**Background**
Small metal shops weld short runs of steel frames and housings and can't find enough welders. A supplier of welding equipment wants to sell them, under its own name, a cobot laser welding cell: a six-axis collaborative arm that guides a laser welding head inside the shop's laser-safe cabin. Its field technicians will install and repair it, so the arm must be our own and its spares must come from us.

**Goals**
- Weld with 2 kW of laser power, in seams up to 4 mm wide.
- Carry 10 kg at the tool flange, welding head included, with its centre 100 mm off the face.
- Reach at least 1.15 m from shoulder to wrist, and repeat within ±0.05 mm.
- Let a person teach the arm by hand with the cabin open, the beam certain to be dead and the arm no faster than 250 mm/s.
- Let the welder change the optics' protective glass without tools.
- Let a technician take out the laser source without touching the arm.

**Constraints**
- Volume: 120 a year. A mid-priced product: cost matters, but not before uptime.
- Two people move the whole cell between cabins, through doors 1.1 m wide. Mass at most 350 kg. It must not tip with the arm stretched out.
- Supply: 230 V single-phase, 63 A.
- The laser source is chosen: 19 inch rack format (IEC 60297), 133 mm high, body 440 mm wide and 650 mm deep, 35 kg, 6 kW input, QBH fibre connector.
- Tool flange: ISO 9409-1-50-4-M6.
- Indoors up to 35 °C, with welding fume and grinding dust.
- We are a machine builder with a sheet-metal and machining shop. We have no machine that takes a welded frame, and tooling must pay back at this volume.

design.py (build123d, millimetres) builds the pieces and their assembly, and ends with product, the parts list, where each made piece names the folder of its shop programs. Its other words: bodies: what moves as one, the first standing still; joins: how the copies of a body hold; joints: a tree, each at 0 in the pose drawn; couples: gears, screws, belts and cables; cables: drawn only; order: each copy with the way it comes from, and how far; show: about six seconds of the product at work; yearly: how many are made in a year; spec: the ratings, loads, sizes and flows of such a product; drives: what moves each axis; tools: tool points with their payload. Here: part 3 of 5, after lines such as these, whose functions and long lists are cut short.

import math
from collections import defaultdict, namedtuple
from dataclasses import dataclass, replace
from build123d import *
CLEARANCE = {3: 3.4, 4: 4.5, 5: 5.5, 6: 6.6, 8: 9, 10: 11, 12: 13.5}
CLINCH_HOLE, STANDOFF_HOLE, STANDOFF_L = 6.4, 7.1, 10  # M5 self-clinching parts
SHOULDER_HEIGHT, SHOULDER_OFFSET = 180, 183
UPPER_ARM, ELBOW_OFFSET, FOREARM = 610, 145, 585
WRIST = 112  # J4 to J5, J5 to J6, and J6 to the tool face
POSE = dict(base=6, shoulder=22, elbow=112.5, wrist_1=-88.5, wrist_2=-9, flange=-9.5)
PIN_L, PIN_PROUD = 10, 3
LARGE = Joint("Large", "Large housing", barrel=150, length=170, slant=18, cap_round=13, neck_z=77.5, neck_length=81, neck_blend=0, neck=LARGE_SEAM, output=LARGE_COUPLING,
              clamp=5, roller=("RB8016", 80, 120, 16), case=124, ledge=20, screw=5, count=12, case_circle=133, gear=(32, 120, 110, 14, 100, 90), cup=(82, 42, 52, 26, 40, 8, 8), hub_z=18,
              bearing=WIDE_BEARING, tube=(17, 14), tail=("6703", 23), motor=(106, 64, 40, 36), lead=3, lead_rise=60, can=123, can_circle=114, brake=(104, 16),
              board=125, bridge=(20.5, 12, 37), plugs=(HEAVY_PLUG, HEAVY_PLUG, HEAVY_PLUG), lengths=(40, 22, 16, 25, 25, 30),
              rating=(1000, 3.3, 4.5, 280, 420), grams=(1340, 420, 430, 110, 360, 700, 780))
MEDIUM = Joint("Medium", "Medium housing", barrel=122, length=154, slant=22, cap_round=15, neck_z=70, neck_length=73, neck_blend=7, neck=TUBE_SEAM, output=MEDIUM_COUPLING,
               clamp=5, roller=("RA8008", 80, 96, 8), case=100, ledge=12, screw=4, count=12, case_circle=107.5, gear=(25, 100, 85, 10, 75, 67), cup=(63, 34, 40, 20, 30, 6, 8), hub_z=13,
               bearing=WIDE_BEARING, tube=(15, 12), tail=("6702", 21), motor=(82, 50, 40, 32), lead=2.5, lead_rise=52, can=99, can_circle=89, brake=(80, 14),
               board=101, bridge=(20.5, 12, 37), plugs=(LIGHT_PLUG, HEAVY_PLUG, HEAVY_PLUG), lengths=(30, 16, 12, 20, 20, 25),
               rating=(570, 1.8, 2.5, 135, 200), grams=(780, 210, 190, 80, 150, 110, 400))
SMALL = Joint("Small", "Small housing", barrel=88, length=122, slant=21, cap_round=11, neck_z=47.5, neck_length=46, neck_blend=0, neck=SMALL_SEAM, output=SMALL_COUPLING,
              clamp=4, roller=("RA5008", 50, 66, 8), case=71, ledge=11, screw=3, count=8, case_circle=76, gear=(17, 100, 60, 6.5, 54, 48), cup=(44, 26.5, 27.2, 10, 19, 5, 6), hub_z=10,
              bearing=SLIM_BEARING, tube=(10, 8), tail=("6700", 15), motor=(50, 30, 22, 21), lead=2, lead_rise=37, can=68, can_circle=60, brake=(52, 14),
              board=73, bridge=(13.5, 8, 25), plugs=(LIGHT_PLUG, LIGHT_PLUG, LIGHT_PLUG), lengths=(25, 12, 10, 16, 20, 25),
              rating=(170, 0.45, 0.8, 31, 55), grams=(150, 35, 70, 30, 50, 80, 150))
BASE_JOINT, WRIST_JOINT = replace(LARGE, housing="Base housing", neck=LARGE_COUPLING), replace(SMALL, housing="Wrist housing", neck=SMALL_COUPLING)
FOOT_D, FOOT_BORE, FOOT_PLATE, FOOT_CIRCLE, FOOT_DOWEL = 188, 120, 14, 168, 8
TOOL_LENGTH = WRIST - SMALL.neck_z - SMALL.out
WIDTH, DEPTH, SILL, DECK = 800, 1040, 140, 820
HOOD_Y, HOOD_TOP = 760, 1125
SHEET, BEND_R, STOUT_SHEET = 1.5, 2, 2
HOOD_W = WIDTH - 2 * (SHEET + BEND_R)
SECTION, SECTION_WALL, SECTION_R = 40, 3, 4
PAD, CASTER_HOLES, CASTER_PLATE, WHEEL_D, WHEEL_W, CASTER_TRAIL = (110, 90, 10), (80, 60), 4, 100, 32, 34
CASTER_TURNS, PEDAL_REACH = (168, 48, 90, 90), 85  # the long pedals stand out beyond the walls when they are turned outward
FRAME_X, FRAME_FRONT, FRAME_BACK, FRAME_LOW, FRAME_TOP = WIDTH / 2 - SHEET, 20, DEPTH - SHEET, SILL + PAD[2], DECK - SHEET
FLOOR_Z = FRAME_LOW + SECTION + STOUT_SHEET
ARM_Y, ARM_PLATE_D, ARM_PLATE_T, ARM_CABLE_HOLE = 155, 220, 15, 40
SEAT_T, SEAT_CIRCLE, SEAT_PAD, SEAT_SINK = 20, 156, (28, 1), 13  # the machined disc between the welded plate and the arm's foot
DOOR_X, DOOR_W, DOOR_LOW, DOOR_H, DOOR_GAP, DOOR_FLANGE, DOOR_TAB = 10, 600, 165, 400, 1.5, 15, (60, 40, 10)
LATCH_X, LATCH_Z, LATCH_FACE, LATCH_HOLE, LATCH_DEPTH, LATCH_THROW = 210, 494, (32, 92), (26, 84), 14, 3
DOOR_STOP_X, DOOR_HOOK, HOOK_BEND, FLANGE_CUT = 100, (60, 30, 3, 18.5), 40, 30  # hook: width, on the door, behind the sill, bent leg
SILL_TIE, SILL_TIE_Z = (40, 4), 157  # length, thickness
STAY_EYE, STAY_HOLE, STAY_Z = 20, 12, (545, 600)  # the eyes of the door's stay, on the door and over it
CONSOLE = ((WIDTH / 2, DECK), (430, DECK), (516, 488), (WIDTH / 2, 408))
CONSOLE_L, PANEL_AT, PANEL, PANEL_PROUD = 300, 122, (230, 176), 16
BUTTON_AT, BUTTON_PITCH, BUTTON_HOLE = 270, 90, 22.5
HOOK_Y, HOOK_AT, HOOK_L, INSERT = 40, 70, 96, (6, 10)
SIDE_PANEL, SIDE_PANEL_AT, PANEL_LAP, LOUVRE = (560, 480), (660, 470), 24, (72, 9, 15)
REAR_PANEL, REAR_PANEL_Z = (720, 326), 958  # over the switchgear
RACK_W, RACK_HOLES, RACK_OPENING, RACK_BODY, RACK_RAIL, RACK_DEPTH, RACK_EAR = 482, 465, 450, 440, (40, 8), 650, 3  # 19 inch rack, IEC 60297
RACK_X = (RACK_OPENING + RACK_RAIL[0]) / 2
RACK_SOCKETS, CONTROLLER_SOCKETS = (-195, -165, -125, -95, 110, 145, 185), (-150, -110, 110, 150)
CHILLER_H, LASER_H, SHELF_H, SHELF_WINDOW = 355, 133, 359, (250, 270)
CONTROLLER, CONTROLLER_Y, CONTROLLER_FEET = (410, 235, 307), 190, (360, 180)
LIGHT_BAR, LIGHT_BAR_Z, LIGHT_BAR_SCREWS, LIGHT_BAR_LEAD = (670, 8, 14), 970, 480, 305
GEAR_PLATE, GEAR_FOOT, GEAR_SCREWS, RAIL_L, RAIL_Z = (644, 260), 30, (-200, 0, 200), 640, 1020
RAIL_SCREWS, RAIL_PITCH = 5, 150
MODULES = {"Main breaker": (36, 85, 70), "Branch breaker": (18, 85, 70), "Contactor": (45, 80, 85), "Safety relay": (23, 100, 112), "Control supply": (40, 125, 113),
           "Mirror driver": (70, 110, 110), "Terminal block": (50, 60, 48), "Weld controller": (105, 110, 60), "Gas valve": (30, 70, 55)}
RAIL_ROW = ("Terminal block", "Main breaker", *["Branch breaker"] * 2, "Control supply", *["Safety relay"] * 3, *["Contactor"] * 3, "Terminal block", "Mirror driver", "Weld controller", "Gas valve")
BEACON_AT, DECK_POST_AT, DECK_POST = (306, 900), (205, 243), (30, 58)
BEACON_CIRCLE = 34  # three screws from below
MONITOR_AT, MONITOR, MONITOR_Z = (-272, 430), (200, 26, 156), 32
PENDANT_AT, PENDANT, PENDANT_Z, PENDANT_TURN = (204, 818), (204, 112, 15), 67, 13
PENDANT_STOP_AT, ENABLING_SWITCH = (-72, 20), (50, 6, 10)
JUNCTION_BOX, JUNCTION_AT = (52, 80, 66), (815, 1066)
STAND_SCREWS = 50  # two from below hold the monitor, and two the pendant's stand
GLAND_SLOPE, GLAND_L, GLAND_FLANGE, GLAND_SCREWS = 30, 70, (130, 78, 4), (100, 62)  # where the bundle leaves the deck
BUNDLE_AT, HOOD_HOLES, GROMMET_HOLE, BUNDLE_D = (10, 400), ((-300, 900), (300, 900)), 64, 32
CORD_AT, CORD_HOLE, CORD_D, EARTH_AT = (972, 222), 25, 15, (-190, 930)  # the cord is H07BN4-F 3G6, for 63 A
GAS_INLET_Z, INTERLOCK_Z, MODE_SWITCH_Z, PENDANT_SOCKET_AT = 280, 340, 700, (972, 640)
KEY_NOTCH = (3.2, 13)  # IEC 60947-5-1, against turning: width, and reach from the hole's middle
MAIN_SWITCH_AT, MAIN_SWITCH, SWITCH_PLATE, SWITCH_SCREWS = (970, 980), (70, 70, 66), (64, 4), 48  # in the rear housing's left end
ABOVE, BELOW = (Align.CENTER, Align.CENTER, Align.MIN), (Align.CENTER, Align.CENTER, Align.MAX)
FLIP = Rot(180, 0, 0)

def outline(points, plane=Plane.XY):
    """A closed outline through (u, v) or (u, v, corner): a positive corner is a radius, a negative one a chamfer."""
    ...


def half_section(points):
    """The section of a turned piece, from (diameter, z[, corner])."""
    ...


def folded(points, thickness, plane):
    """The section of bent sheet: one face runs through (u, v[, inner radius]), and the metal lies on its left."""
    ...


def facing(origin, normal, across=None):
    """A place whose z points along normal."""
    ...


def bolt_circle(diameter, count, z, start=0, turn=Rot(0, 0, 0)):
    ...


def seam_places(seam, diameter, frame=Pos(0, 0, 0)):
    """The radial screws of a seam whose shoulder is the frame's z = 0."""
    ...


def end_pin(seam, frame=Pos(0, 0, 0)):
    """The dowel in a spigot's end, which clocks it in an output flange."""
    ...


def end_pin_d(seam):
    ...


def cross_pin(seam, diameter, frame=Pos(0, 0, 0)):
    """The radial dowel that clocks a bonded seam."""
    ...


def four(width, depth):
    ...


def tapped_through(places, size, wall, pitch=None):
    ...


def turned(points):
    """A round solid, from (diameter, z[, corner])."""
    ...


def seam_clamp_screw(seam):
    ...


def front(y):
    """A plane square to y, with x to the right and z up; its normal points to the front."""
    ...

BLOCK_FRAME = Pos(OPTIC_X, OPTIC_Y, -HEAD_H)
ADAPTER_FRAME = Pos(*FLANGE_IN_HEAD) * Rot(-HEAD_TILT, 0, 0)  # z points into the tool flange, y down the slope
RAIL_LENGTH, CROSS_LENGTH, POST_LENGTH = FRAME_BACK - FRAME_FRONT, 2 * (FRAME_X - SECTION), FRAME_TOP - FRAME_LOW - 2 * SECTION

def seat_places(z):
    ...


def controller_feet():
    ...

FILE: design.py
def make_floor():
    middle = (FRAME_FRONT + FRAME_BACK) / 2
    with BuildPart() as floor:
        with BuildSketch(Plane.XY.offset(FLOOR_Z)):
            with Locations((0, middle)):
                Rectangle(2 * FRAME_X - 8, RAIL_LENGTH - 8)
                with Locations(*four(2 * FRAME_X, RAIL_LENGTH)):
                    RectangleRounded(2 * SECTION + 12, 2 * SECTION + 12, 4, mode=Mode.SUBTRACT)
            with Locations(*controller_feet()):
                Circle(CLEARANCE[6] / 2, mode=Mode.SUBTRACT)
        extrude(amount=-STOUT_SHEET)
    return floor.part


def make_laser_shelf():
    x, top, length = RACK_BODY / 2 + 6, FLOOR_Z + SHELF_H, RACK_DEPTH - 30
    with BuildPart() as shelf:
        extrude(folded([(x, FLOOR_Z), (x, top, BEND_R), (-x, top, BEND_R), (-x, FLOOR_Z)], STOUT_SHEET, front(DEPTH - 20)), length, (0, -1, 0))
        with BuildSketch(Plane.YZ):  # the chiller draws its air through these from the side panels
            with Locations((DEPTH - 20 - length / 2, FLOOR_Z + SHELF_H / 2)), GridLocations(SHELF_WINDOW[0] + 40, 0, 2, 1):
                RectangleRounded(*SHELF_WINDOW, 15)
        extrude(amount=x + 1, both=True, mode=Mode.SUBTRACT)
    return shelf.part


RACK_UNITS = ((FLOOR_Z, CHILLER_H), (FLOOR_Z + SHELF_H, LASER_H))


def rack_heights(height):
    return (38, height - 38)


def rack_screws(y):
    return [facing((side * RACK_HOLES / 2, y, low + z), (0, 1, 0)) for low, height in RACK_UNITS for side in (-1, 1) for z in rack_heights(height)]


def make_rack_rail():
    """The right one, with its origin in the middle of its width; turned about, it is the left one."""
    with BuildPart() as rail:
        with BuildSketch(front(0)):
            with Locations((0, (FLOOR_Z + FRAME_TOP - SECTION) / 2)):
                Rectangle(RACK_RAIL[0], FRAME_TOP - SECTION - FLOOR_Z)
        extrude(amount=RACK_RAIL[1] / 2, both=True)
        tapped_through([Pos(-RACK_X, 0, 0) * place for place in rack_screws(RACK_RAIL[1] / 2) if place.position.X > 0], 6, RACK_RAIL[1])
    return rail.part


# ================================================================ Cabinet: skins
def panel_screws(size, rows):
    width, height = size[0] - PANEL_LAP, size[1] - PANEL_LAP
    return [(side * width / 2, height * (k / (rows - 1) - 0.5)) for side in (-1, 1) for k in range(rows)]


def side_frame(side):
    return facing((side * WIDTH / 2, *SIDE_PANEL_AT), (side, 0, 0), (0, side, 0))


REAR_FRAME = facing((0, DEPTH, REAR_PANEL_Z), (0, 1, 0), (-1, 0, 0))
CORD_FRAME = facing((-WIDTH / 2, *CORD_AT), (-1, 0, 0))
WALL_FITTINGS = [*[(name, facing((-WIDTH / 2, CORD_AT[0], z), (-1, 0, 0), (0, 0, 1))) for name, z in (("Gas inlet", GAS_INLET_Z), ("Panel socket", INTERLOCK_Z), ("Mode switch", MODE_SWITCH_Z))],
                 ("Panel socket", facing((WIDTH / 2, *PENDANT_SOCKET_AT), (1, 0, 0)))]


GLAND_PLACE = Pos(*BUNDLE_AT, DECK)
GLAND_AXIS = Rot(0, GLAND_SLOPE - 90, 0)  # z runs out along the bundle
MONITOR_SCREWS = [Pos(0, MONITOR[1] + side * STAND_SCREWS / 2, 0) * FLIP for side in (-1, 1)]
PENDANT_SCREWS = [Pos(side * STAND_SCREWS, 0, 0) * FLIP for side in (-1, 1)]
MONITOR_PLACE, PENDANT_PLACE = Pos(*MONITOR_AT, DECK), Pos(*PENDANT_AT, HOOD_TOP)


def gland_screws(z):
    return [Pos(x, y, z) for x, y in four(*GLAND_SCREWS)]

def make_shell():
    x, low = WIDTH / 2, SILL + 10
    with BuildPart() as shell:
        extrude(folded([(x, low), (x, DECK, BEND_R), (-x, DECK, BEND_R), (-x, low)], SHEET, front(SHEET)), DEPTH - 2 * SHEET, (0, 1, 0))
        with BuildSketch(Plane.XY.offset(DECK)):
            with Locations((0, ARM_Y)):
                Circle(FOOT_D / 2 + 2)
            with Locations(*HOOD_HOLES):  # cable holes
                Circle(GROMMET_HOLE / 2)
            with Locations(BUNDLE_AT):
                SlotOverall(2.5 * BUNDLE_D, BUNDLE_D + 10)
                with Locations(*four(*GLAND_SCREWS)):
                    Circle(CLINCH_HOLE / 2)
            with Locations(MONITOR_AT), Locations(*[place.position for place in MONITOR_SCREWS]):
                Circle(CLEARANCE[4] / 2)
            with Locations(DECK_POST_AT):
                Circle(DECK_POST[0] / 2 + 1.5)
            with Locations(EARTH_AT):  # earthing point, masked against the powder
                Circle(CLINCH_HOLE / 2)
        extrude(amount=-SHEET, mode=Mode.SUBTRACT)
        for side in (-1, 1):  # openings behind the side panels
            with BuildSketch(Plane(side_frame(side))):
                RectangleRounded(SIDE_PANEL[0] - 2 * PANEL_LAP, SIDE_PANEL[1] - 2 * PANEL_LAP, 10)
                with Locations(*panel_screws(SIDE_PANEL, 2)):
                    Circle(CLINCH_HOLE / 2)
            extrude(amount=-SHEET, mode=Mode.SUBTRACT)
        with BuildSketch(Plane.YZ.offset(x)):  # way into the console
            with Locations((CONSOLE_L / 2, 610)):
                RectangleRounded(CONSOLE_L - 50, 300, 10)
        extrude(amount=-SHEET, mode=Mode.SUBTRACT)
        with Locations(CORD_FRAME):
            Hole(CORD_HOLE / 2 + 0.2, SHEET)
        with Locations(*[place for _, place in WALL_FITTINGS]):
            Hole(BUTTON_HOLE / 2, SHEET)
        with Locations(dict(WALL_FITTINGS)["Mode switch"]):
            Box(KEY_NOTCH[1], KEY_NOTCH[0], SHEET, align=(Align.MIN, Align.CENTER, Align.MAX), mode=Mode.SUBTRACT)
    return shell.part


def console_corners(radius):
    _, top, tip, low = CONSOLE
    return [low, (*tip, radius), (*top, radius)]


def make_front_panel():
    x = WIDTH / 2
    with BuildPart() as panel:
        extrude(outline([(-x, SILL, 10), (x, SILL, 10), *console_corners(SHEET + BEND_R), (-x, DECK, SHEET + BEND_R)], front(0)), SHEET, (0, 1, 0))
        with BuildSketch(front(0)):
            with Locations((DOOR_X, DOOR_LOW + (DOOR_H + DOOR_GAP) / 2)):
                Rectangle(DOOR_W + 2 * DOOR_GAP, DOOR_H + DOOR_GAP)
        extrude(amount=-SHEET, mode=Mode.SUBTRACT)
    return panel.part


def make_rear_wall():
    x = WIDTH / 2
    with BuildPart() as wall:
        extrude(outline([(-x, SILL, 10), (x, SILL, 10), (x, HOOD_TOP, 4), (-x, HOOD_TOP, 4)], front(DEPTH)), SHEET, (0, -1, 0))
        with BuildSketch(Plane(REAR_FRAME)):  # openings for the switchgear and the rack units
            RectangleRounded(REAR_PANEL[0] - 2 * PANEL_LAP, REAR_PANEL[1] - 2 * PANEL_LAP, 10)
            with Locations(*rear_screws()):
                Circle(CLINCH_HOLE / 2)
            with Locations((0, FLOOR_Z + (SHELF_H + LASER_H) / 2 - REAR_PANEL_Z)):
                RectangleRounded(RACK_OPENING, SHELF_H + LASER_H + 2, 2)
        extrude(amount=-SHEET, mode=Mode.SUBTRACT)
        with Locations(*rack_screws(DEPTH)):
            Hole(3.5, SHEET)
    return wall.part


def rear_screws():
    return panel_screws((REAR_PANEL[0], REAR_PANEL[1] - 80), 2)


def console_place(along, y, under=False):
    """On the console's sloping face, or on its underside."""
    start, end = (Vector(x, y, z) for x, z in (CONSOLE[2:] if under else CONSOLE[1:3]))
    way = (end - start).normalized()
    return facing(start + way * along, (-way.Z, 0, way.X), (0, 1, 0))


BUTTON_PLACES = [console_place(BUTTON_AT, CONSOLE_L / 2 + k * BUTTON_PITCH) for k in (-1, 0, 1)]
PANEL_PLACE, HOOK_PLACE = console_place(PANEL_AT, CONSOLE_L / 2), console_place(HOOK_AT, HOOK_Y, under=True)


def make_console():
    start, top, tip, low = CONSOLE
    with BuildPart() as console:
        extrude(folded([(low[0] + 0.9, low[1] + 0.62), (*tip, BEND_R), (*top, BEND_R), start], SHEET, front(SHEET)), CONSOLE_L - 2 * SHEET, (0, 1, 0))
        with BuildSketch(Plane(PANEL_PLACE)):
            RectangleRounded(PANEL[0] - 15.6, PANEL[1] - 15.6, 2)
        extrude(amount=-SHEET, mode=Mode.SUBTRACT)
        with Locations(*BUTTON_PLACES):
            Hole(BUTTON_HOLE / 2, SHEET)
        with Locations(HOOK_PLACE):
            Hole(CLEARANCE[5] / 2, SHEET)
    return console.part


def make_console_cheek():
    with BuildPart() as cheek:
        extrude(outline([*console_corners(SHEET + BEND_R), CONSOLE[0]], front(CONSOLE_L)), SHEET, (0, -1, 0))
    return cheek.part


JUNCTION_SCREWS = [facing((SHEET - HOOD_W / 2, JUNCTION_AT[0] + y, JUNCTION_AT[1]), (1, 0, 0)) for y in (-25, 25)]
LIGHT_BAR_PLACES = [facing((side * LIGHT_BAR_SCREWS / 2, HOOD_Y + SHEET, LIGHT_BAR_Z), (0, 1, 0)) for side in (-1, 1)]
BEACON_PLACE = Pos(*BEACON_AT, HOOD_TOP)
SWITCH_PLACE = facing((-HOOD_W / 2, *MAIN_SWITCH_AT), (-1, 0, 0), (0, 0, 1))


def switch_screws(z):
    return [Pos(x, y, z) for x, y in four(SWITCH_SCREWS, SWITCH_SCREWS)]


def beacon_screws(z):
    return bolt_circle(BEACON_CIRCLE, 3, z, 90, FLIP)


def make_hood():
    x = HOOD_W / 2
    with BuildPart() as hood:
        extrude(folded([(x, DECK), (x, HOOD_TOP, BEND_R), (-x, HOOD_TOP, BEND_R), (-x, DECK)], SHEET, front(HOOD_Y + SHEET)), DEPTH - HOOD_Y - 2 * SHEET, (0, 1, 0))
        with Locations(BEACON_PLACE):
            Hole(6, SHEET)
            with Locations(*beacon_screws(-SHEET)):
                Hole(CLEARANCE[4] / 2, SHEET)
        with Locations(*JUNCTION_SCREWS, *[PENDANT_PLACE * place for place in PENDANT_SCREWS], *[SWITCH_PLACE * place for place in switch_screws(0)]):
            Hole(CLEARANCE[4] / 2, SHEET)
        with Locations(facing((SHEET - x, *JUNCTION_AT), (1, 0, 0)), SWITCH_PLACE):
            Hole(6, SHEET)
    return hood.part


def make_hood_front():
    x = HOOD_W / 2
    with BuildPart() as plate:
        extrude(outline([(-x, DECK), (x, DECK), (x, HOOD_TOP, SHEET + BEND_R), (-x, HOOD_TOP, SHEET + BEND_R)], front(HOOD_Y)), SHEET, (0, 1, 0))
        with BuildSketch(front(HOOD_Y)):  # behind the light bar
            with Locations(*[(x, LIGHT_BAR_Z) for x in GEAR_SCREWS]):
                Circle(STANDOFF_HOLE / 2)
            with Locations((LIGHT_BAR_LEAD, LIGHT_BAR_Z)):
                Circle(4)
        extrude(amount=-SHEET, mode=Mode.SUBTRACT)
        with Locations(*LIGHT_BAR_PLACES):
            Hole(CLEARANCE[4] / 2, SHEET)
    return plate.part


LATCH_PLACES = [facing((DOOR_X + side * LATCH_X, 0, LATCH_Z), (0, -1, 0), (1, 0, 0)) for side in (-1, 1)]


def make_door():
    left, right = DOOR_X - DOOR_W / 2, DOOR_X + DOOR_W / 2
    with BuildPart() as door:
        extrude(folded([(left, DOOR_FLANGE), (left, 0, BEND_R), (right, 0, BEND_R), (right, DOOR_FLANGE)], SHEET, Plane.XY.offset(DOOR_LOW)), DOOR_H, (0, 0, 1))
        # The flanges' feet are cut back, so that the door cannot stand on them with its hooks outside
        heel = SHEET + BEND_R + 1.5
        extrude(outline([(heel, DOOR_LOW), (DOOR_FLANGE, DOOR_LOW), (DOOR_FLANGE, DOOR_LOW + FLANGE_CUT), (heel, DOOR_LOW + FLANGE_CUT - 10)], Plane.YZ), WIDTH / 2, both=True, mode=Mode.SUBTRACT)
        with BuildSketch(*[Plane(place) for place in LATCH_PLACES]):
            RectangleRounded(LATCH_HOLE[0] + 0.4, LATCH_HOLE[1] + 0.4, 2)
        extrude(amount=-SHEET, mode=Mode.SUBTRACT)
    return door.part


def make_door_tab():
    """Four behind the front panel are the door's stops."""
    with BuildPart() as tab:
        with BuildSketch():
            RectangleRounded(*DOOR_TAB[:2], 5)
        extrude(amount=SHEET)
    return tab.part


def make_sill_tie():
    """One on each side of a door hook, welded between the sill and the frame."""
    with BuildPart() as tie:
        Box(SILL_TIE[0], FRAME_FRONT - SHEET, SILL_TIE[1], align=(Align.CENTER, Align.MIN, Align.MIN))
    return tie.part


def make_stay_eye():
    """A wire stay between two of these holds the unlatched door at 18 degrees, with 6 N; its snap hook is undone to lift the door off."""
    with BuildPart() as eye:
        extrude(folded([(0, STAY_EYE), (0, 0, BEND_R), (STAY_EYE + 5, 0)], SHEET, Plane.XY), STAY_EYE / 2, both=True)
        with Locations(facing((0, STAY_HOLE, 0), (-1, 0, 0))):
            Hole(4, SHEET)
    return eye.part


def make_door_hook():
    """Its bent leg leads the door's foot in behind the sill. The stay stops the door 6 degrees before the leg would meet the frame."""
    width, welded, straight, leg = DOOR_HOOK
    bend = math.radians(HOOK_BEND)
    with BuildPart() as hook:
        extrude(folded([(0, welded), (0, -straight, BEND_R), (leg * math.sin(bend), -straight - leg * math.cos(bend))], SHEET, Plane.YZ), width / 2, both=True)
    return hook.part


def make_door_latch():
    with BuildPart() as latch:
        with BuildSketch():
            RectangleRounded(*LATCH_FACE, 3)
        extrude(amount=3)
        with BuildSketch(Plane.XY.offset(3)):  # gap round the push flap
            RectangleRounded(LATCH_FACE[0] - 7, LATCH_FACE[1] - 10, 2)
            RectangleRounded(LATCH_FACE[0] - 9, LATCH_FACE[1] - 12, 1, mode=Mode.SUBTRACT)
        extrude(amount=-1, mode=Mode.SUBTRACT)
        with BuildSketch():
            RectangleRounded(*LATCH_HOLE, 2)
        extrude(amount=-LATCH_DEPTH)
        with Locations(Pos(0, 0, -LATCH_DEPTH) * FLIP):
            Hole(2, 10)
    return latch.part


def make_latch_pawl():
    """The latch's bracket, with the sprung pawl that catches behind the front panel."""
    x, back, catch = LATCH_HOLE[0] / 2 + 1, -LATCH_DEPTH, DOOR_LOW + DOOR_H + DOOR_GAP - LATCH_Z
    with BuildPart() as pawl:
        extrude(outline([(-x - 2, -SHEET), (-x, -SHEET), (-x, back), (x, back), (x, -SHEET), (x + 2, -SHEET), (x + 2, back - 2), (-x - 2, back - 2)], Plane.XZ), 20, both=True)
        extrude(outline([(20, back), (20, back - 2), (catch - 4, back - 2), (catch + LATCH_THROW, -SHEET - 1), (catch + LATCH_THROW, -SHEET), (catch - 2, -SHEET), (catch - 5.5, back)], Plane.YZ), 8, both=True)
        with Locations((0, 0, back)):
            Hole(CLEARANCE[4] / 2)
    return pawl.part


def make_side_panel():
    """The chiller's 0.32 m3/s, for 5.8 kW at 15 K, come in through both at 1.8 m/s, and leave by its own face in the rear wall."""
    with BuildPart() as panel:
        with BuildSketch():
            RectangleRounded(*SIDE_PANEL, 10)
            with GridLocations(LOUVRE[0] + 8, LOUVRE[2], 6, 24):
                SlotOverall(*LOUVRE[:2], mode=Mode.SUBTRACT)
            with Locations(*panel_screws(SIDE_PANEL, 2)):
                Circle(3.2, mode=Mode.SUBTRACT)
        extrude(amount=SHEET)
    return panel.part


def make_rear_panel():
    """Shut against fume and dust: the switchgear's 70 W leave through the housing's 0.87 m2 of sheet, at 15 K."""
    with BuildPart() as panel:
        with BuildSketch():
            RectangleRounded(*REAR_PANEL, 10)
            with Locations(*rear_screws()):
                Circle(3.2, mode=Mode.SUBTRACT)
        extrude(amount=SHEET)
    return panel.part


def make_filter_mat():
    with BuildPart() as mat:
        Box(490, 370, 8, align=BELOW)
    return mat.part


GEAR_Y = HOOD_Y + STANDOFF_L + STOUT_SHEET
LIGHT_BAR_PORT = facing((LIGHT_BAR_LEAD, GEAR_Y, LIGHT_BAR_Z), (0, 1, 0))
RAIL_PLACES = [facing(((k - (RAIL_SCREWS - 1) / 2) * RAIL_PITCH, GEAR_Y, RAIL_Z), (0, 1, 0)) for k in range(RAIL_SCREWS)]
GEAR_PLACES = [facing((x, GEAR_Y, LIGHT_BAR_Z), (0, 1, 0)) for x in GEAR_SCREWS]


def make_gear_plate():
    y = GEAR_Y - STOUT_SHEET
    with BuildPart() as plate:
        extrude(folded([(y, DECK + GEAR_PLATE[1]), (y, DECK, BEND_R), (y + GEAR_FOOT, DECK)], STOUT_SHEET, Plane.YZ), GEAR_PLATE[0] / 2, both=True)
        with Locations(*GEAR_PLACES):
            Hole(3.2, STOUT_SHEET)
        with Locations(*RAIL_PLACES):
            Hole(CLINCH_HOLE / 2, STOUT_SHEET)
        with Locations(LIGHT_BAR_PORT):
            Hole(LARGE.sleeve / 2, STOUT_SHEET)
    return plate.part


def make_deck_post():
    """It stands on the arm plate and passes through the deck."""
    d, height = DECK_POST[0], DECK_POST[1] + SHEET + SEAT_T
    with BuildPart() as post:
        revolve(half_section([(0, -14), (10, -14, -1), (10, -3), (7.8, -3), (7.8, 0), (d, 0, -0.5), (d, height, 12), (0, height)]), Axis.Z)
    return post.part


def make_cable_hook():
    """Hangs plumb from the console's underside; z = 0 is the face that bears on it."""
    plumb = HOOK_PLACE.inverse() * Pos(HOOK_PLACE.position)
    with BuildPart() as hook:
        add(turned([(0, 15), (29, 15), (25, -HOOK_L / 2), (15, -HOOK_L, 6), (0, -HOOK_L)]).moved(plumb))
        split(bisect_by=Plane.XY, keep=Keep.TOP)
        with Locations(FLIP):  # heat-set insert for a screw from inside
            Hole(INSERT[0] / 2, INSERT[1] + 1)
    return hook.part


# ================================================================ Cabinet: bought units
def make_caster_plate():
    with BuildPart() as plate:
        with BuildSketch():
            RectangleRounded(CASTER_HOLES[0] + 22, CASTER_HOLES[1] + 22, 8)
            with Locations(*four(*CASTER_HOLES)):
                Circle(CLEARANCE[8] / 2, mode=Mode.SUBTRACT)
        extrude(amount=-CASTER_PLATE)
        revolve(half_section([(0, -CASTER_PLATE), (16, -CASTER_PLATE), (16, -20), (28, -20), (28, -23), (0, -23)]), Axis.Z)
    return plate.part


WHEEL_FRAME = Pos(0, -CASTER_TRAIL, WHEEL_D / 2 - SILL) * Rot(0, 90, 0)


def make_caster_fork():
    y, z, x = -CASTER_TRAIL, WHEEL_D / 2 - SILL, WHEEL_W / 2 + 2
    with BuildPart() as fork:
        extrude(outline([(28, -15), (28, -30), (y + 14, z - 22, 14), (y - 20, z - 12, 14), (y - 18, -34), (-30, -15)], Plane.YZ), x + 3, both=True)
        with Locations((0, 0, -19.9)):
            Box(2 * x, 200, 200, align=BELOW, mode=Mode.SUBTRACT)
        revolve(half_section([(16.1, -CASTER_PLATE - 0.1), (68, -CASTER_PLATE - 0.1, 3), (68, -19.9, 3), (16.1, -19.9)]), Axis.Z)
        Cylinder(8.05, 60, mode=Mode.SUBTRACT)
        extrude(outline([(-28, -19), (-40, -25), (-PEDAL_REACH, -29), (-PEDAL_REACH, -33), (-38, -29), (-28, -24)], Plane.YZ), x + 0.5, both=True)  # brake pedal
        add(turned([(0, -x - 8), (16, -x - 8), (16, -x - 1), (10, -x - 1), (10, x + 1), (16, x + 1), (16, x + 8), (0, x + 8)]).moved(WHEEL_FRAME))
    return fork.part


def make_caster_wheel():
    half = WHEEL_W / 2
    return turned([(10.1, -half - 1.8), (24, -half - 1.8), (30, -8), (70, -8), (74, -half), (WHEEL_D, -half, 7), (WHEEL_D, half, 7), (74, half), (70, 8), (30, 8), (24, half + 1.8), (10.1, half + 1.8)])


def rack_unit(height):
    """A 19 inch unit: its ears bear on y = 0, its underside is z = 0; all leads and hoses are on its inner end."""
    with BuildPart() as unit:
        Box(RACK_BODY, RACK_DEPTH, height, align=(Align.CENTER, Align.MAX, Align.MIN))
        Box(RACK_W, RACK_EAR, height, align=(Align.CENTER, Align.MIN, Align.MIN))
        with Locations(*[rack_face(side * RACK_HOLES / 2, z) for side in (-1, 1) for z in rack_heights(height)]):
            Hole(3.5, RACK_EAR)
        with Locations(*[facing((x, -RACK_DEPTH, height - 30), (0, -1, 0)) for x in RACK_SOCKETS]):
            Cylinder(11, 6, align=ABOVE)
    return unit.part


def rack_face(x, z):
    return facing((x, RACK_EAR, z), (0, 1, 0), (1, 0, 0))


def make_chiller():
    """It draws air through both sides and blows it out of its face, where filler, sight glass and drain are too."""
    with BuildPart() as chiller:
        add(rack_unit(CHILLER_H))
        with Locations(rack_face(-105, 160), rack_face(105, 160)):
            Hole(100, 2)
        with Locations(rack_face(170, 310)):
            Cylinder(22, 16, align=ABOVE)
        with Locations(rack_face(110, 310)):
            Box(16, 60, 2, align=ABOVE)
        with Locations(rack_face(190, 25)):
            Cylinder(9, 14, align=ABOVE)
        with Locations(*[(side * RACK_BODY / 2, -RACK_DEPTH / 2, CHILLER_H / 2) for side in (-1, 1)]):
            Box(4, 2 * SHELF_WINDOW[0] + 40, SHELF_WINDOW[1], mode=Mode.SUBTRACT)
    return chiller.part


def make_fibre_laser():
    with BuildPart() as laser:
        add(rack_unit(LASER_H))
        with Locations(rack_face(150, LASER_H / 2), rack_face(100, LASER_H / 2)):  # key switch, emission lamp
            Cylinder(12, 8, align=ABOVE)
    return laser.part


def make_arm_controller():
    with BuildPart() as box:
        Box(*CONTROLLER, align=ABOVE)
        fillet(box.edges().filter_by(Axis.Y), 8)
        with Locations(*[Pos(x, y, 0) * FLIP for x, y in four(*CONTROLLER_FEET)]):
            Hole(3, 14)
        with Locations((0, ARM_Y - CONTROLLER_Y, CONTROLLER[2]), *[(x, 60, CONTROLLER[2]) for x in CONTROLLER_SOCKETS]):
            Cylinder(14, 14, align=ABOVE)
    return box.part


def make_top_hat_rail():
    """EN 60715, 35 x 7.5."""
    with BuildPart() as rail:
        extrude(outline([(0, -13.5), (6.5, -13.5), (6.5, -17.5), (7.5, -17.5), (7.5, -12.5), (1, -12.5), (1, 12.5), (7.5, 12.5), (7.5, 17.5), (6.5, 17.5), (6.5, 13.5), (0, 13.5)], Plane.YZ), RAIL_L / 2, both=True)
        with Locations(*[facing((place.position.X, 1, 0), (0, 1, 0)) for place in RAIL_PLACES]):
            Hole(CLEARANCE[5] / 2, 1)
    return rail.part


def make_rail_module(name):
    width, height, depth = MODULES[name]
    upper = [(7.5, 17.55), (6.45, 17.55), (6.45, 17), (5.5, 17), (3.2, 18.5), (3.2, height / 2), (0.7 * depth, height / 2), (0.7 * depth, 22), (depth, 22)]
    with BuildPart() as module:
        extrude(outline(upper + [(y, -z) for y, z in upper[::-1]], Plane.YZ), width / 2, both=True)
    return module.part


def make_touch_panel():
    width, height = PANEL
    with BuildPart() as panel:
        with BuildSketch():
            RectangleRounded(width, height, 6)
        extrude(amount=PANEL_PROUD)
        chamfer(panel.faces().sort_by(Axis.Z)[-1].edges(), 3)
        with Locations((0, 0, PANEL_PROUD)):
            Box(width - 34, height - 40, 1, align=BELOW, mode=Mode.SUBTRACT)
        with BuildSketch():
            RectangleRounded(width - 16, height - 16, 2)
        extrude(amount=-28)
        x = width / 2 - 8
        for side in (-1, 1):  # spring clips
            extrude(outline([(side * x, -SHEET), (side * (x + 0.8), -SHEET), (side * x, -SHEET - 6)], Plane.XZ), 30, both=True)
    return panel.part


def make_push_button():
    return turned([(0, -36), (22, -36, -1), (22, 0), (30, 0), (30, 9, -1), (24, 9), (24, 19, 2), (0, 19)])


def make_stop_button():
    return turned([(0, -36), (22, -36, -1), (22, 0), (30, 0), (30, 10), (24, 10), (24, 14), (40, 18), (40, 32, 5), (0, 33)])


def make_main_switch():
    """The contact block behind the wall; z = 0 is the wall's outside."""
    with BuildPart() as switch:
        with Locations((0, 0, -SHEET)):
            Box(*MAIN_SWITCH, align=BELOW)
            Box(6, 6, 12, align=ABOVE)
        with Locations(*switch_screws(-SHEET)):
            Hole(2, 9)
    return switch.part


def make_switch_handle():
    width, thickness = SWITCH_PLATE
    with BuildPart() as handle:
        with BuildSketch():
            RectangleRounded(width, width, 4)
        extrude(amount=thickness)
        revolve(half_section([(0, 0), (48, 0), (48, 14, -1), (0, 14)]), Axis.Z)
        Box(44, 10, 30, align=ABOVE)
        Box(6.2, 6.2, 12, align=ABOVE, mode=Mode.SUBTRACT)
        with Locations(*switch_screws(thickness)):
            Hole(CLEARANCE[4] / 2)
    return handle.part


def make_mode_switch():
    with BuildPart() as switch:
        revolve(half_section([(0, -36), (22, -36, -1), (22, 0), (30, 0), (30, 9, -1), (20, 9), (20, 16), (0, 16)]), Axis.Z)
        Box(KEY_NOTCH[1] - 0.2, KEY_NOTCH[0] - 0.2, SHEET - 0.2, align=(Align.MIN, Align.CENTER, Align.MAX))
        Box(18, 2.5, 36, align=ABOVE)  # its key
    return switch.part


def make_panel_socket():
    return turned([(0, -36), (22, -36, -1), (22, 0), (28, 0), (28, 3), (20, 3), (20, 14, -1), (0, 14)])


def make_gas_inlet():
    return turned([(4, -36), (22, -36, -1), (22, 0), (28, 0), (28, 5), (14, 5), (14, 16, -1), (4, 16)])


def make_beacon_base():
    with BuildPart() as base:
        revolve(half_section([(0, 0), (46, 0), (46, 7, -1), (22, 9), (22, 96), (42, 104), (54, 156), (50, 156), (50, 161), (51, 161), (49, 164), (0, 164)]), Axis.Z)
        with Locations((0, 0, 46)):  # the knuckle that folds the pole
            Cylinder(13, 26, rotation=(0, 90, 0))
        with Locations(*beacon_screws(0)):
            Hole(2, 6)
    return base.part


def make_beacon_lens():
    return turned([(50, 156), (57, 156), (51, 243, 6), (0, 243), (0, 240), (45, 240), (51, 166), (51, 161), (50, 161)])


def make_light_bar():
    with BuildPart() as bar:
        with BuildSketch(front(0)):
            SlotOverall(LIGHT_BAR[0], LIGHT_BAR[2])
        extrude(amount=LIGHT_BAR[1])
        with Locations(*[facing((place.position.X, 0, 0), (0, 1, 0)) for place in LIGHT_BAR_PLACES]):
            Hole(2, 6)
    return bar.part


def make_monitor():
    width, depth, height = MONITOR
    with BuildPart() as monitor:
        with BuildSketch(front(depth)):
            with Locations((0, MONITOR_Z + height / 2)):
                RectangleRounded(width, height, 5)
        extrude(amount=depth)
        with BuildSketch(front(0)):
            with Locations((0, MONITOR_Z + height / 2 + 5)):
                Rectangle(width - 32, height - 36)
        extrude(amount=-2, mode=Mode.SUBTRACT)
        with BuildSketch():
            with Locations((0, depth)):
                RectangleRounded(150, 80, 20)
        extrude(amount=8)
        with Locations((0, depth + 6)):
            Box(40, 14, MONITOR_Z + 60, align=ABOVE)
        with Locations(*MONITOR_SCREWS):
            Hole(2, 7)
    return monitor.part


PENDANT_FRAME = Pos(0, 0, PENDANT_Z) * Rot(0, PENDANT_TURN, 0)


def make_pendant():
    width, depth, height = PENDANT
    with BuildPart() as pendant:
        with BuildSketch():
            RectangleRounded(width, depth, 8)
        extrude(amount=height)
        chamfer(pendant.faces().sort_by(Axis.Z)[-1].edges(), 2)
        with Locations((17, 0, height)):
            Box(width - 74, depth - 20, 1, align=BELOW, mode=Mode.SUBTRACT)
    return pendant.part


def make_pendant_stop():
    return turned([(0, 0), (22, 0), (22, 5), (16, 5), (16, 8), (29, 10), (29, 18, 4), (0, 19)])


def make_enabling_switch():
    """On the pendant's far edge, under the fingers of the hand that holds it."""
    with BuildPart() as switch:
        Box(*ENABLING_SWITCH, align=(Align.CENTER, Align.MIN, Align.CENTER))
        fillet(switch.edges().filter_by(Axis.Y), 3)
    return switch.part


def make_pendant_stand():
    width, depth, _ = PENDANT
    with BuildPart() as stand:
        with BuildSketch():
            RectangleRounded(width - 8, depth - 4, 6)
        extrude(amount=2 * PENDANT_Z)
        split(bisect_by=Plane(PENDANT_FRAME), keep=Keep.BOTTOM)
        with Locations(*PENDANT_SCREWS):
            Hole(2, 7)
    return stand.part


def make_junction_box():
    with BuildPart() as box:
        Box(*JUNCTION_BOX, align=(Align.MAX, Align.CENTER, Align.CENTER))
        fillet(box.edges().filter_by(Axis.X), 4)
        with Locations(*[facing((0, place.position.Y - JUNCTION_AT[0], 0), (1, 0, 0)) for place in JUNCTION_SCREWS]):
            Hole(2, 11)
    return box.part


def make_grommet(hole):
    """Its membrane is pierced for each lead and closes round it."""
    d = GROMMET_HOLE
    with BuildPart() as grommet:
        revolve(half_section([(0, 3), (d + 8, 3, 2), (d + 8, 0), (d, 0), (d, -SHEET), (d + 1.5, -SHEET), (d - 3, -SHEET - 4), (d - 8, -SHEET - 4), (d - 8, 1), (0, 1)]), Axis.Z)
        for spot, lead in leads_through(hole):
            with Locations(spot):
                Hole(lead / 2)
    return grommet.part


def make_deck_gland():
    """It clamps the bundle, shuts the hole round it and leads it out at a slant. Its two halves are drawn as one."""
    with BuildPart() as gland:
        add(turned([(0, -GLAND_L), (BUNDLE_D + 12, -GLAND_L), (BUNDLE_D + 12, GLAND_L - 16), (BUNDLE_D + 16, GLAND_L - 16), (BUNDLE_D + 16, GLAND_L, 2), (0, GLAND_L)]).moved(GLAND_AXIS))
        split(bisect_by=Plane.XY, keep=Keep.TOP)
        with BuildSketch():
            RectangleRounded(*GLAND_FLANGE[:2], 8)
        extrude(amount=GLAND_FLANGE[2])
        with Locations(GLAND_AXIS):
            Cylinder(BUNDLE_D / 2 + 0.2, 3 * GLAND_L, mode=Mode.SUBTRACT)
        with Locations(*gland_screws(GLAND_FLANGE[2])):
            Hole(CLEARANCE[5] / 2, GLAND_FLANGE[2])
    return gland.part


def make_earth_lug():
    with BuildPart() as lug:
        extrude(outline([(-6, -6, 5), (22, -3), (22, 3), (-6, 6, 5)]), 1)
        Hole(2.65)
        with Locations(facing((14, 0, 3), (1, 0, 0))):
            Cylinder(2.8, 8, align=ABOVE)
    return lug.part


def make_toothed_washer():
    with BuildPart() as washer:  # DIN 6797 A5.3
        Cylinder(5, 0.6, align=ABOVE)
        Hole(2.65)
        with PolarLocations(5, 8):
            Box(2.4, 1.6, 2, mode=Mode.SUBTRACT)
    return washer.part


def make_cord_gland():
    with BuildPart() as gland:
        with BuildSketch():
            RegularPolygon(14.5, 6, major_radius=False)
        extrude(amount=6)
        revolve(half_section([(0, -9), (CORD_HOLE, -9), (CORD_HOLE, 6), (28, 6), (28, 24, 5), (0, 24)]), Axis.Z)
        Cylinder(CORD_D / 2 + 0.2, 60, mode=Mode.SUBTRACT)
    return gland.part


# ================================================================ Where each copy sits, what holds it, and when it goes in
HOME = Pos(0, 0, 0)
UP, DOWN, LEFT, RIGHT, FRONT, BACK = (0, 0, 1), (0, 0, -1), (-1, 0, 0), (1, 0, 0), (0, -1, 0), (0, 1, 0)
PLACES, BODIES = defaultdict(list), defaultdict(list, cart=[])
PIECES, JOINS, ORDER, JOINTS, COUPLES, DRIVES, CABLES = {}, [], [], [], [], [], []
SCREW_STANDARDS = {"Cap screw": "ISO4762", "Countersunk screw": "ISO10642", "Button screw": "ISO7380", "Set screw": "ISO4026", "Hex screw": "ISO4017"}

FOOT = Pos(0, ARM_Y, FRAME_TOP)
SHOULDER_LINK = FOOT * Rot(0, 0, POSE["base"])
UPPER_LINK = SHOULDER_LINK * Pos(SHOULDER_OFFSET, 0, SHOULDER_HEIGHT) * Rot(POSE["shoulder"], 0, 0)
FORE_LINK = UPPER_LINK * Pos(-ELBOW_OFFSET, 0, UPPER_ARM) * Rot(POSE["elbow"], 0, 0)
WRIST_LINK = FORE_LINK * Pos(WRIST, 0, FOREARM) * Rot(POSE["wrist_1"], 0, 0)
HAND_LINK = WRIST_LINK * Pos(0, 0, WRIST) * Rot(0, 0, POSE["wrist_2"])
TOOL = HAND_LINK * Pos(0, TOOL_LENGTH - WRIST, 0) * Rot(0, POSE["flange"], 0) * Rot(-90, 0, 0)
ADAPTER = TOOL * Pos(0, 0, -TOOL_LENGTH)
HEAD = ADAPTER * ADAPTER_FRAME.inverse()
BLOCK = HEAD * BLOCK_FRAME
CONE = UPPER_LINK * Pos(0, 0, LARGE.neck_length)

J1 = SHOULDER_LINK * Pos(0, 0, SHOULDER_HEIGHT - LARGE.neck_z)
J2 = UPPER_LINK * facing((-LARGE.neck_z, 0, 0), RIGHT, UP)
J3 = UPPER_LINK * facing((-MEDIUM.neck_z, 0, UPPER_ARM), RIGHT, DOWN)
J4 = FORE_LINK * facing((SMALL.neck_z, 0, FOREARM), LEFT, DOWN)
J5 = WRIST_LINK * facing((0, 0, SMALL.neck_z), DOWN, LEFT)
J6 = HAND_LINK * facing((0, -SMALL.neck_z, 0), BACK, DOWN)
HOUSINGS = ((BASE_JOINT, J1, "shoulder link"), (LARGE, J2, "upper arm"), (MEDIUM, J3, "upper arm"), (SMALL, J4, "forearm"), (WRIST_JOINT, J5, "wrist link"), (WRIST_JOINT, J6, "hand link"))


def point(frame, spot=(0, 0, 0)):
    return (frame * Pos(*spot)).position


def way(frame, direction=UP):
    return point(frame, direction) - point(frame)


def fit(name, place=HOME, body="cart"):
    PLACES[name].append(place)
    BODIES[body].append(f"{name}-{len(PLACES[name])}")
    return BODIES[body][-1]


def put(steps, what, direction=UP, travel=40, frame=HOME, **more):
    steps.append({"put": [what] if isinstance(what, str) else what, "from": way(frame, direction), "travel": travel, **more})
    return what


def wind(steps, copy, how="opened"):
    steps.append({"put": [copy], "in_place": how})
    return copy


def group(steps, name):
    steps.append({"group": name, "steps": []})
    return steps[-1]["steps"]


def join(kind, first, *others):
    JOINS.extend([first, other, kind] for other in others)


def drive_in(steps, name, places, body, travel, frame=HOME, onward=lambda spot: ()):
    """Fasteners, each along its own axis; onward gives the rest of the way out of a tight spot. Those that share a way go in at one step."""
    batches = defaultdict(list)
    for place in places:
        moves = [way(frame * place) * travel, *[way(frame, move) for move in onward(place.position)]]
        batches[tuple(tuple(round(v, 4) + 0 for v in move) for move in moves)].append(fit(name, frame * place, body))
    for moves, batch in batches.items():
        steps.append({"put": batch, **({"path": moves} if moves[1:] else {"from": Vector(moves[0]).normalized(), "travel": travel})})
    return [copy for batch in batches.values() for copy in batch]


def sideways(distance):
    return lambda spot: [(math.copysign(distance, spot.X), 0, 0)]


def screws(steps, kind, d, length, places, body="cart", frame=HOME, deep=0, **more):
    name = f"{kind} M{d}x{length}"
    PIECES[name] = {"bought": f"{SCREW_STANDARDS[kind]} M{d}x{length}"}
    return drive_in(steps, name, places, body, length + 2 + deep, frame, **more)


def dowels(steps, d, length, places, body, frame, deep=0):
    name = f"Dowel {d}x{length}"
    PIECES[name] = {"bought": f"ISO2338 {d}x{length}"}
    return drive_in(steps, name, places, body, length + 2 + deep, frame)


def clamp_seam(j, spigot_copy, flange, frame, body, steps=ORDER):
    """The two halves go on with greased flanks, and their screws are tightened in turn."""
    places = [frame * Rot(0, 0, turn) for turn in (0, 180)]
    for place in places:
        join("clamp", put(steps, fit(f"{j.name} seam clamp", place, body), BACK, j.output.outer / 2 + 5, place), spigot_copy, flange)
    screws(steps, "Cap screw", j.output.screw, j.output.length, [place * seam_clamp_screw(j.output) for place in places], body, deep=j.output.outer / 5)


def pin_spigot(steps, spigot_copy, seam, frame, body):
    join("press", spigot_copy, *dowels(steps, end_pin_d(seam), PIN_L, [end_pin(seam) * Pos(0, 0, PIN_PROUD - PIN_L)], body, frame))


def bond_seam(spigot_copy, socket_copy, seam, frame, body):
    """Epoxy fills the spigot's play; dowel and screws hold the seam while it cures, and stay."""
    join("glue", spigot_copy, socket_copy)
    join("press", spigot_copy, *dowels(ORDER, seam.screw, PIN_L, [cross_pin(seam, seam.outer) * Pos(0, 0, -PIN_L - 0.2)], body, frame))
    screws(ORDER, "Countersunk screw", seam.screw, seam.length, seam_places(seam, seam.outer), body, frame)


# ---------------------------------------------------------------- Cabinet
def through_side(spot):
    """The way out by the opening behind the nearer side panel."""
    return [(0, SIDE_PANEL_AT[0] - spot.Y, SIDE_PANEL_AT[1] - spot.Z), (math.copysign(240, spot.X), 0, 0)]

def weld_cabinet():
    """MIG-welded in a jig, the skins stitched and the nuts pressed in; then powder-coated as one, with the threads and the places of the arm seat's pads masked."""
    x, low, top = FRAME_X - SECTION / 2, FRAME_LOW + SECTION / 2, FRAME_TOP - SECTION / 2
    first, last = FRAME_FRONT + SECTION / 2, FRAME_BACK - SECTION / 2

    def level(z, cross_ys):
        rails = put(ORDER, [fit("Side rail", facing((side * x, FRAME_FRONT, z), BACK, RIGHT)) for side in (-1, 1)], UP, 60)
        crosses = put(ORDER, [fit("Cross rail", facing((-CROSS_LENGTH / 2, y, z), RIGHT, BACK)) for y in cross_ys], UP, 60)
        for rail in rails:
            join("weld", rail, *crosses)
        return rails, crosses

    low_rails, low_crosses = level(low, (first, (first + last) / 2, last))
    pads = put(ORDER, [fit("Caster pad", place) for place in CASTER_PLACES], DOWN)
    posts = put(ORDER, [fit("Post", Pos(side * x, y, FRAME_LOW + SECTION)) for y in (first, last) for side in (-1, 1)], UP, 60)
    floor = put(ORDER, fit("Floor"), UP, POST_LENGTH + 10)
    shelf = put(ORDER, fit("Laser shelf"), UP, POST_LENGTH + 10)
    racks = put(ORDER, [fit("Rack rail", Pos(side * RACK_X, FRAME_BACK - RACK_RAIL[1] / 2, 0) * Rot(0, 0, 90 - 90 * side)) for side in (-1, 1)], UP, POST_LENGTH + 10)
    rails, crosses = level(top, (first, first + SECTION + ARM_PLATE_D, last))
    plate = put(ORDER, fit("Arm plate", FOOT * Pos(0, 0, -SEAT_T)))
    for k in range(4):
        join("weld", pads[k], low_rails[k % 2], low_crosses[k // 2 * 2])
        join("weld", posts[k], low_rails[k % 2], rails[k % 2])
    join("weld", floor, *low_rails, *low_crosses, shelf, *racks)
    join("weld", crosses[2], *racks)
    join("weld", plate, *crosses[:2], *rails)
    inside, steps = Pos(0, 0, -SHEET) * FLIP, group(ORDER, "shell")
    shell = put(steps, fit("Shell"))
    join("press", shell, *drive_in(steps, "Clinch nut", [place * inside for place in (EARTH_PLACE, *[GLAND_PLACE * spot for spot in gland_screws(0)])], "cart", 4))
    put(ORDER, "@shell", UP, DECK - SILL)
    steps = group(ORDER, "front")
    panel = put(steps, fit("Front panel"))
    stops = [facing((DOOR_X + x, SHEET, DOOR_LOW + DOOR_H / 2 + z), BACK, RIGHT) for x, z in four(2 * DOOR_STOP_X, DOOR_H + 8)]
    join("weld", panel, *put(steps, [fit("Door tab", place) for place in stops], BACK))  # spot welds
    join("weld", panel, put(steps, fit("Stay eye", Pos(DOOR_X, SHEET, STAY_Z[1])), BACK))
    beside = (DOOR_HOOK[0] + SILL_TIE[0]) / 2 + 3
    ties = put(steps, [fit("Sill tie", Pos(point(place).X + side * beside, SHEET, SILL_TIE_Z)) for place in LATCH_PLACES for side in (-1, 1)], BACK)
    join("weld", panel, *ties)
    join("weld", low_crosses[0], *ties)
    _, console = put(ORDER, "@front", FRONT), put(ORDER, fit("Console"), RIGHT, 140)
    cheek, hood = put(ORDER, fit("Console cheek"), BACK), put(ORDER, fit("Hood"))
    hood_front, steps = put(ORDER, fit("Hood front"), FRONT), group(ORDER, "rear")
    rear = put(steps, fit("Rear wall"))
    join("press", rear, *drive_in(steps, "Clinch nut", [place * inside for place in REAR_SCREWS], "cart", 4))
    put(ORDER, "@rear", BACK)
    join("weld", shell, *rails, *low_rails, panel, cheek, hood, hood_front, rear)
    join("weld", console, panel, cheek)
    join("weld", hood, hood_front, rear)
    join("press", shell, *drive_in(ORDER, "Clinch nut", [place * inside for place in SIDE_SCREWS], "cart", 4, onward=through_side))
    join("press", hood_front, *put(ORDER, [fit("Standoff", facing((x, HOOD_Y, LIGHT_BAR_Z), BACK)) for x in GEAR_SCREWS], FRONT, 12))
    for name, (x, y) in zip(("Left grommet", "Right grommet"), HOOD_HOLES):
        join("snap", put(ORDER, fit(name, Pos(x, y, DECK)), UP, 10), shell)


CASTER_PLACES = [Pos(x, (FRAME_FRONT + FRAME_BACK) / 2 + y, SILL) for x, y in four(2 * FRAME_X - PAD[0] - 10, RAIL_LENGTH - PAD[1])]
SIDE_SCREWS = [side_frame(side) * Pos(*spot) for side in (-1, 1) for spot in panel_screws(SIDE_PANEL, 2)]
REAR_SCREWS = [REAR_FRAME * Pos(*spot) for spot in rear_screws()]
EARTH_PLACE = Pos(*EARTH_AT, DECK)
MODULE_X = {}


def through_panel(name, place, nut, *way_out):
    put(ORDER, fit(name, place), UP, 45, place)
    drive_in(ORDER, nut, [place * Pos(0, 0, -SHEET) * FLIP], "cart", 38, onward=lambda spot: way_out)


def equip_cabinet():
    for k, (place, turn) in enumerate(zip(CASTER_PLACES, CASTER_TURNS), 1):
        swivel = place * Rot(0, 0, turn)
        plate, fork, wheel = fit("Caster plate", place), fit("Caster fork", swivel, f"fork {k}"), fit("Caster wheel", swivel * WHEEL_FRAME, f"wheel {k}")
        put(ORDER, [plate, fork, wheel], DOWN)
        bolts = [place * Pos(x, y, -CASTER_PLATE) * FLIP for x, y in four(*CASTER_HOLES)]
        screws(ORDER, "Hex screw", 8, 12, bolts, deep=-1.8, onward=lambda spot: [(0, math.copysign(70, spot.Y - point(place).Y), 0), (0, 0, -SILL)])
        JOINTS.append({"name": f"swivel {k}", "type": "hinge", "on": "cart", "moves": f"fork {k}", "at": point(place), "axis": UP, "holds_by": [plate, fork]})
        JOINTS.append({"name": f"roll {k}", "type": "hinge", "on": f"fork {k}", "moves": f"wheel {k}", "at": point(swivel * WHEEL_FRAME), "axis": way(swivel * WHEEL_FRAME), "holds_by": [fork, wheel]})
    through_panel("Cord gland", CORD_FRAME, "Gland nut", *through_side(point(CORD_FRAME)))
    for name, place in WALL_FITTINGS:
        through_panel(name, place, "Panel nut", way(place) * -10, *through_side(point(place)))
    steps = group(ORDER, "hook")
    join("press", put(steps, fit("Cable hook", HOOK_PLACE)), *drive_in(steps, "Insert", [HOOK_PLACE * FLIP], "cart", 12))  # melted in
    put(ORDER, "@hook", UP, 20, HOOK_PLACE)
    screws(ORDER, "Button screw", 5, 10, [HOOK_PLACE * Pos(0, 0, -SHEET) * FLIP], onward=lambda spot: [(0, CONSOLE_L / 2 - HOOK_Y, 0), (-120, 0, 170)])
    for name, place in zip(("Stop button", "Push button", "Push button"), BUTTON_PLACES):
        through_panel(name, place, "Panel nut", point(PANEL_PLACE) - point(place), way(place) * 150)
    join("snap", put(ORDER, fit("Touch panel", PANEL_PLACE), UP, 40, PANEL_PLACE), "Console-1")
    put(ORDER, fit("Monitor", MONITOR_PLACE))
    screws(ORDER, "Button screw", 4, 6, [MONITOR_PLACE * place * Pos(0, 0, SHEET) for place in MONITOR_SCREWS], deep=60, onward=lambda spot: [(0, 0, -130), (-200, 0, 0)])
    put(ORDER, fit("Deck gland", GLAND_PLACE))
    screws(ORDER, "Button screw", 5, 10, gland_screws(GLAND_FLANGE[2]), frame=GLAND_PLACE, deep=50)
    for name, (low, _) in zip(("Chiller", "Fibre laser"), RACK_UNITS):
        put(ORDER, fit(name, Pos(0, DEPTH, low)), BACK, RACK_DEPTH + 30)
    screws(ORDER, "Button screw", 6, 12, rack_screws(DEPTH + RACK_EAR))
    put(ORDER, fit("Arm controller", Pos(DOOR_X, CONTROLLER_Y, FLOOR_Z)), FRONT, 330)
    screws(ORDER, "Button screw", 6, 10, [Pos(x, y, FLOOR_Z - STOUT_SHEET) * FLIP for x, y in controller_feet()])

    join("snap", put(ORDER, fit("Beacon base", BEACON_PLACE)), put(ORDER, fit("Beacon lens", BEACON_PLACE)))
    screws(ORDER, "Button screw", 4, 6, beacon_screws(-SHEET), frame=BEACON_PLACE, onward=lambda spot: [(0, 0, -30), (0, 200, 0)])
    pendant = PENDANT_PLACE * PENDANT_FRAME
    put(ORDER, [fit("Pendant stand", PENDANT_PLACE), fit("Pendant", pendant), fit("Pendant stop", pendant * Pos(*PENDANT_STOP_AT, PENDANT[2])),
                fit("Enabling switch", pendant * Pos(PENDANT_STOP_AT[0] + 10, PENDANT[1] / 2, PENDANT[2] / 2 - 1))])
    screws(ORDER, "Button screw", 4, 6, [place * Pos(0, 0, SHEET) for place in PENDANT_SCREWS], frame=PENDANT_PLACE, onward=lambda spot: [(0, 0, -30), (0, 300, 0)])
    put(ORDER, fit("Junction box", Pos(-HOOD_W / 2, *JUNCTION_AT)), LEFT)
    screws(ORDER, "Button screw", 4, 10, JUNCTION_SCREWS, deep=88, onward=lambda spot: [(0, 300, 0)])
    put(ORDER, fit("Light bar", Pos(0, HOOD_Y, LIGHT_BAR_Z)), FRONT)
    screws(ORDER, "Button screw", 4, 6, LIGHT_BAR_PLACES)
    steps = group(ORDER, "gear plate")
    join("press", put(steps, fit("Gear plate")), *drive_in(steps, "Clinch nut", [place * Pos(0, 0, -STOUT_SHEET) * FLIP for place in RAIL_PLACES], "cart", 4))
    join("press", "Gear plate-1", put(steps, fit("Large lead sleeve", LIGHT_BAR_PORT * Pos(0, 0, STOUT_SHEET)), BACK, 15))
    put(ORDER, "@gear plate", BACK, 300)
    screws(ORDER, "Button screw", 5, 8, GEAR_PLACES)
    rail = put(ORDER, fit("Top hat rail", Pos(0, GEAR_Y, RAIL_Z)), BACK, 300)
    screws(ORDER, "Button screw", 5, 8, [place * Pos(0, 0, 1) for place in RAIL_PLACES])
    for name, z in (("Earth lug", 0), ("Toothed washer", 1)):
        drive_in(ORDER, name, [EARTH_PLACE * Pos(0, 0, z)], "cart", 20, onward=lambda spot: [(0, 200, 0)])
    screws(ORDER, "Button screw", 5, 8, [EARTH_PLACE * Pos(0, 0, 1.6)], deep=8, onward=lambda spot: [(0, 200, 0)])
    x = 2 - RAIL_L / 2
    for name in RAIL_ROW:
        module = put(ORDER, fit(name, Pos(x + MODULES[name][0] / 2, GEAR_Y, RAIL_Z)), BACK, 300)
        join("snap", module, rail)
        MODULE_X[module], x = x + MODULES[name][0] / 2, x + MODULES[name][0] + 1
    ORDER.append({"put": [fit("Main switch", SWITCH_PLACE)], "path": [[100, 0, 0], [0, 150, 0]]})
    put(ORDER, fit("Switch handle", SWITCH_PLACE), LEFT)
    screws(ORDER, "Button screw", 4, 12, switch_screws(SWITCH_PLATE[1]), frame=SWITCH_PLACE)
    put(ORDER, fit("Arm seat", FOOT))
    screws(ORDER, "Cap screw", 12, 20, seat_places(-SEAT_SINK), frame=FOOT, deep=SEAT_SINK)


def close_cabinet():
    for side in (-1, 1):
        steps = group(ORDER, f"side panel {side + 2}")
        panel = put(steps, fit("Side panel", side_frame(side)))
        join("glue", put(steps, fit("Filter mat", side_frame(side)), DOWN, 20, side_frame(side)), panel)  # on hook-and-loop tape, so that it peels off
        put(ORDER, f"@side panel {side + 2}", (side, 0, 0))
    put(ORDER, fit("Rear panel", REAR_FRAME), BACK)
    earthed = (SIDE_SCREWS[0], SIDE_SCREWS[-1], REAR_SCREWS[0])  # one toothed washer bites through each panel's coat
    drive_in(ORDER, "Toothed washer", [place * Pos(0, 0, SHEET) for place in earthed], "cart", 10)
    screws(ORDER, "Button screw", 5, 8, [place * Pos(0, 0, SHEET + 0.6 * any(place is spot for spot in earthed)) for place in SIDE_SCREWS + REAR_SCREWS])
    steps = group(ORDER, "door")
    door = put(steps, fit("Door"))
    join("weld", door, *put(steps, [fit("Door hook", Pos(point(place).X, SHEET, DOOR_LOW)) for place in LATCH_PLACES], BACK))  # spot welds
    join("weld", door, put(steps, fit("Stay eye", Pos(DOOR_X, SHEET, STAY_Z[0])), BACK))
    put(steps, [fit("Door latch", place) for place in LATCH_PLACES], FRONT)
    pawls = put(steps, [fit("Latch pawl", place) for place in LATCH_PLACES], BACK)
    screws(steps, "Button screw", 4, 10, [place * Pos(0, 0, -LATCH_DEPTH - 2) * FLIP for place in LATCH_PLACES])
    ORDER.append({"put": ["@door"], "turn": {"at": [0, 0, DOOR_LOW], "axis": RIGHT, "angle": 15}, "path": [[0, -4, 20], [0, -60, 0]]})
    join("snap", "Front panel-1", *pawls)  # the sprung pawls draw back when the flaps are pushed
    put(ORDER, fit("Deck post", Pos(*DECK_POST_AT, FRAME_TOP - SEAT_T)))
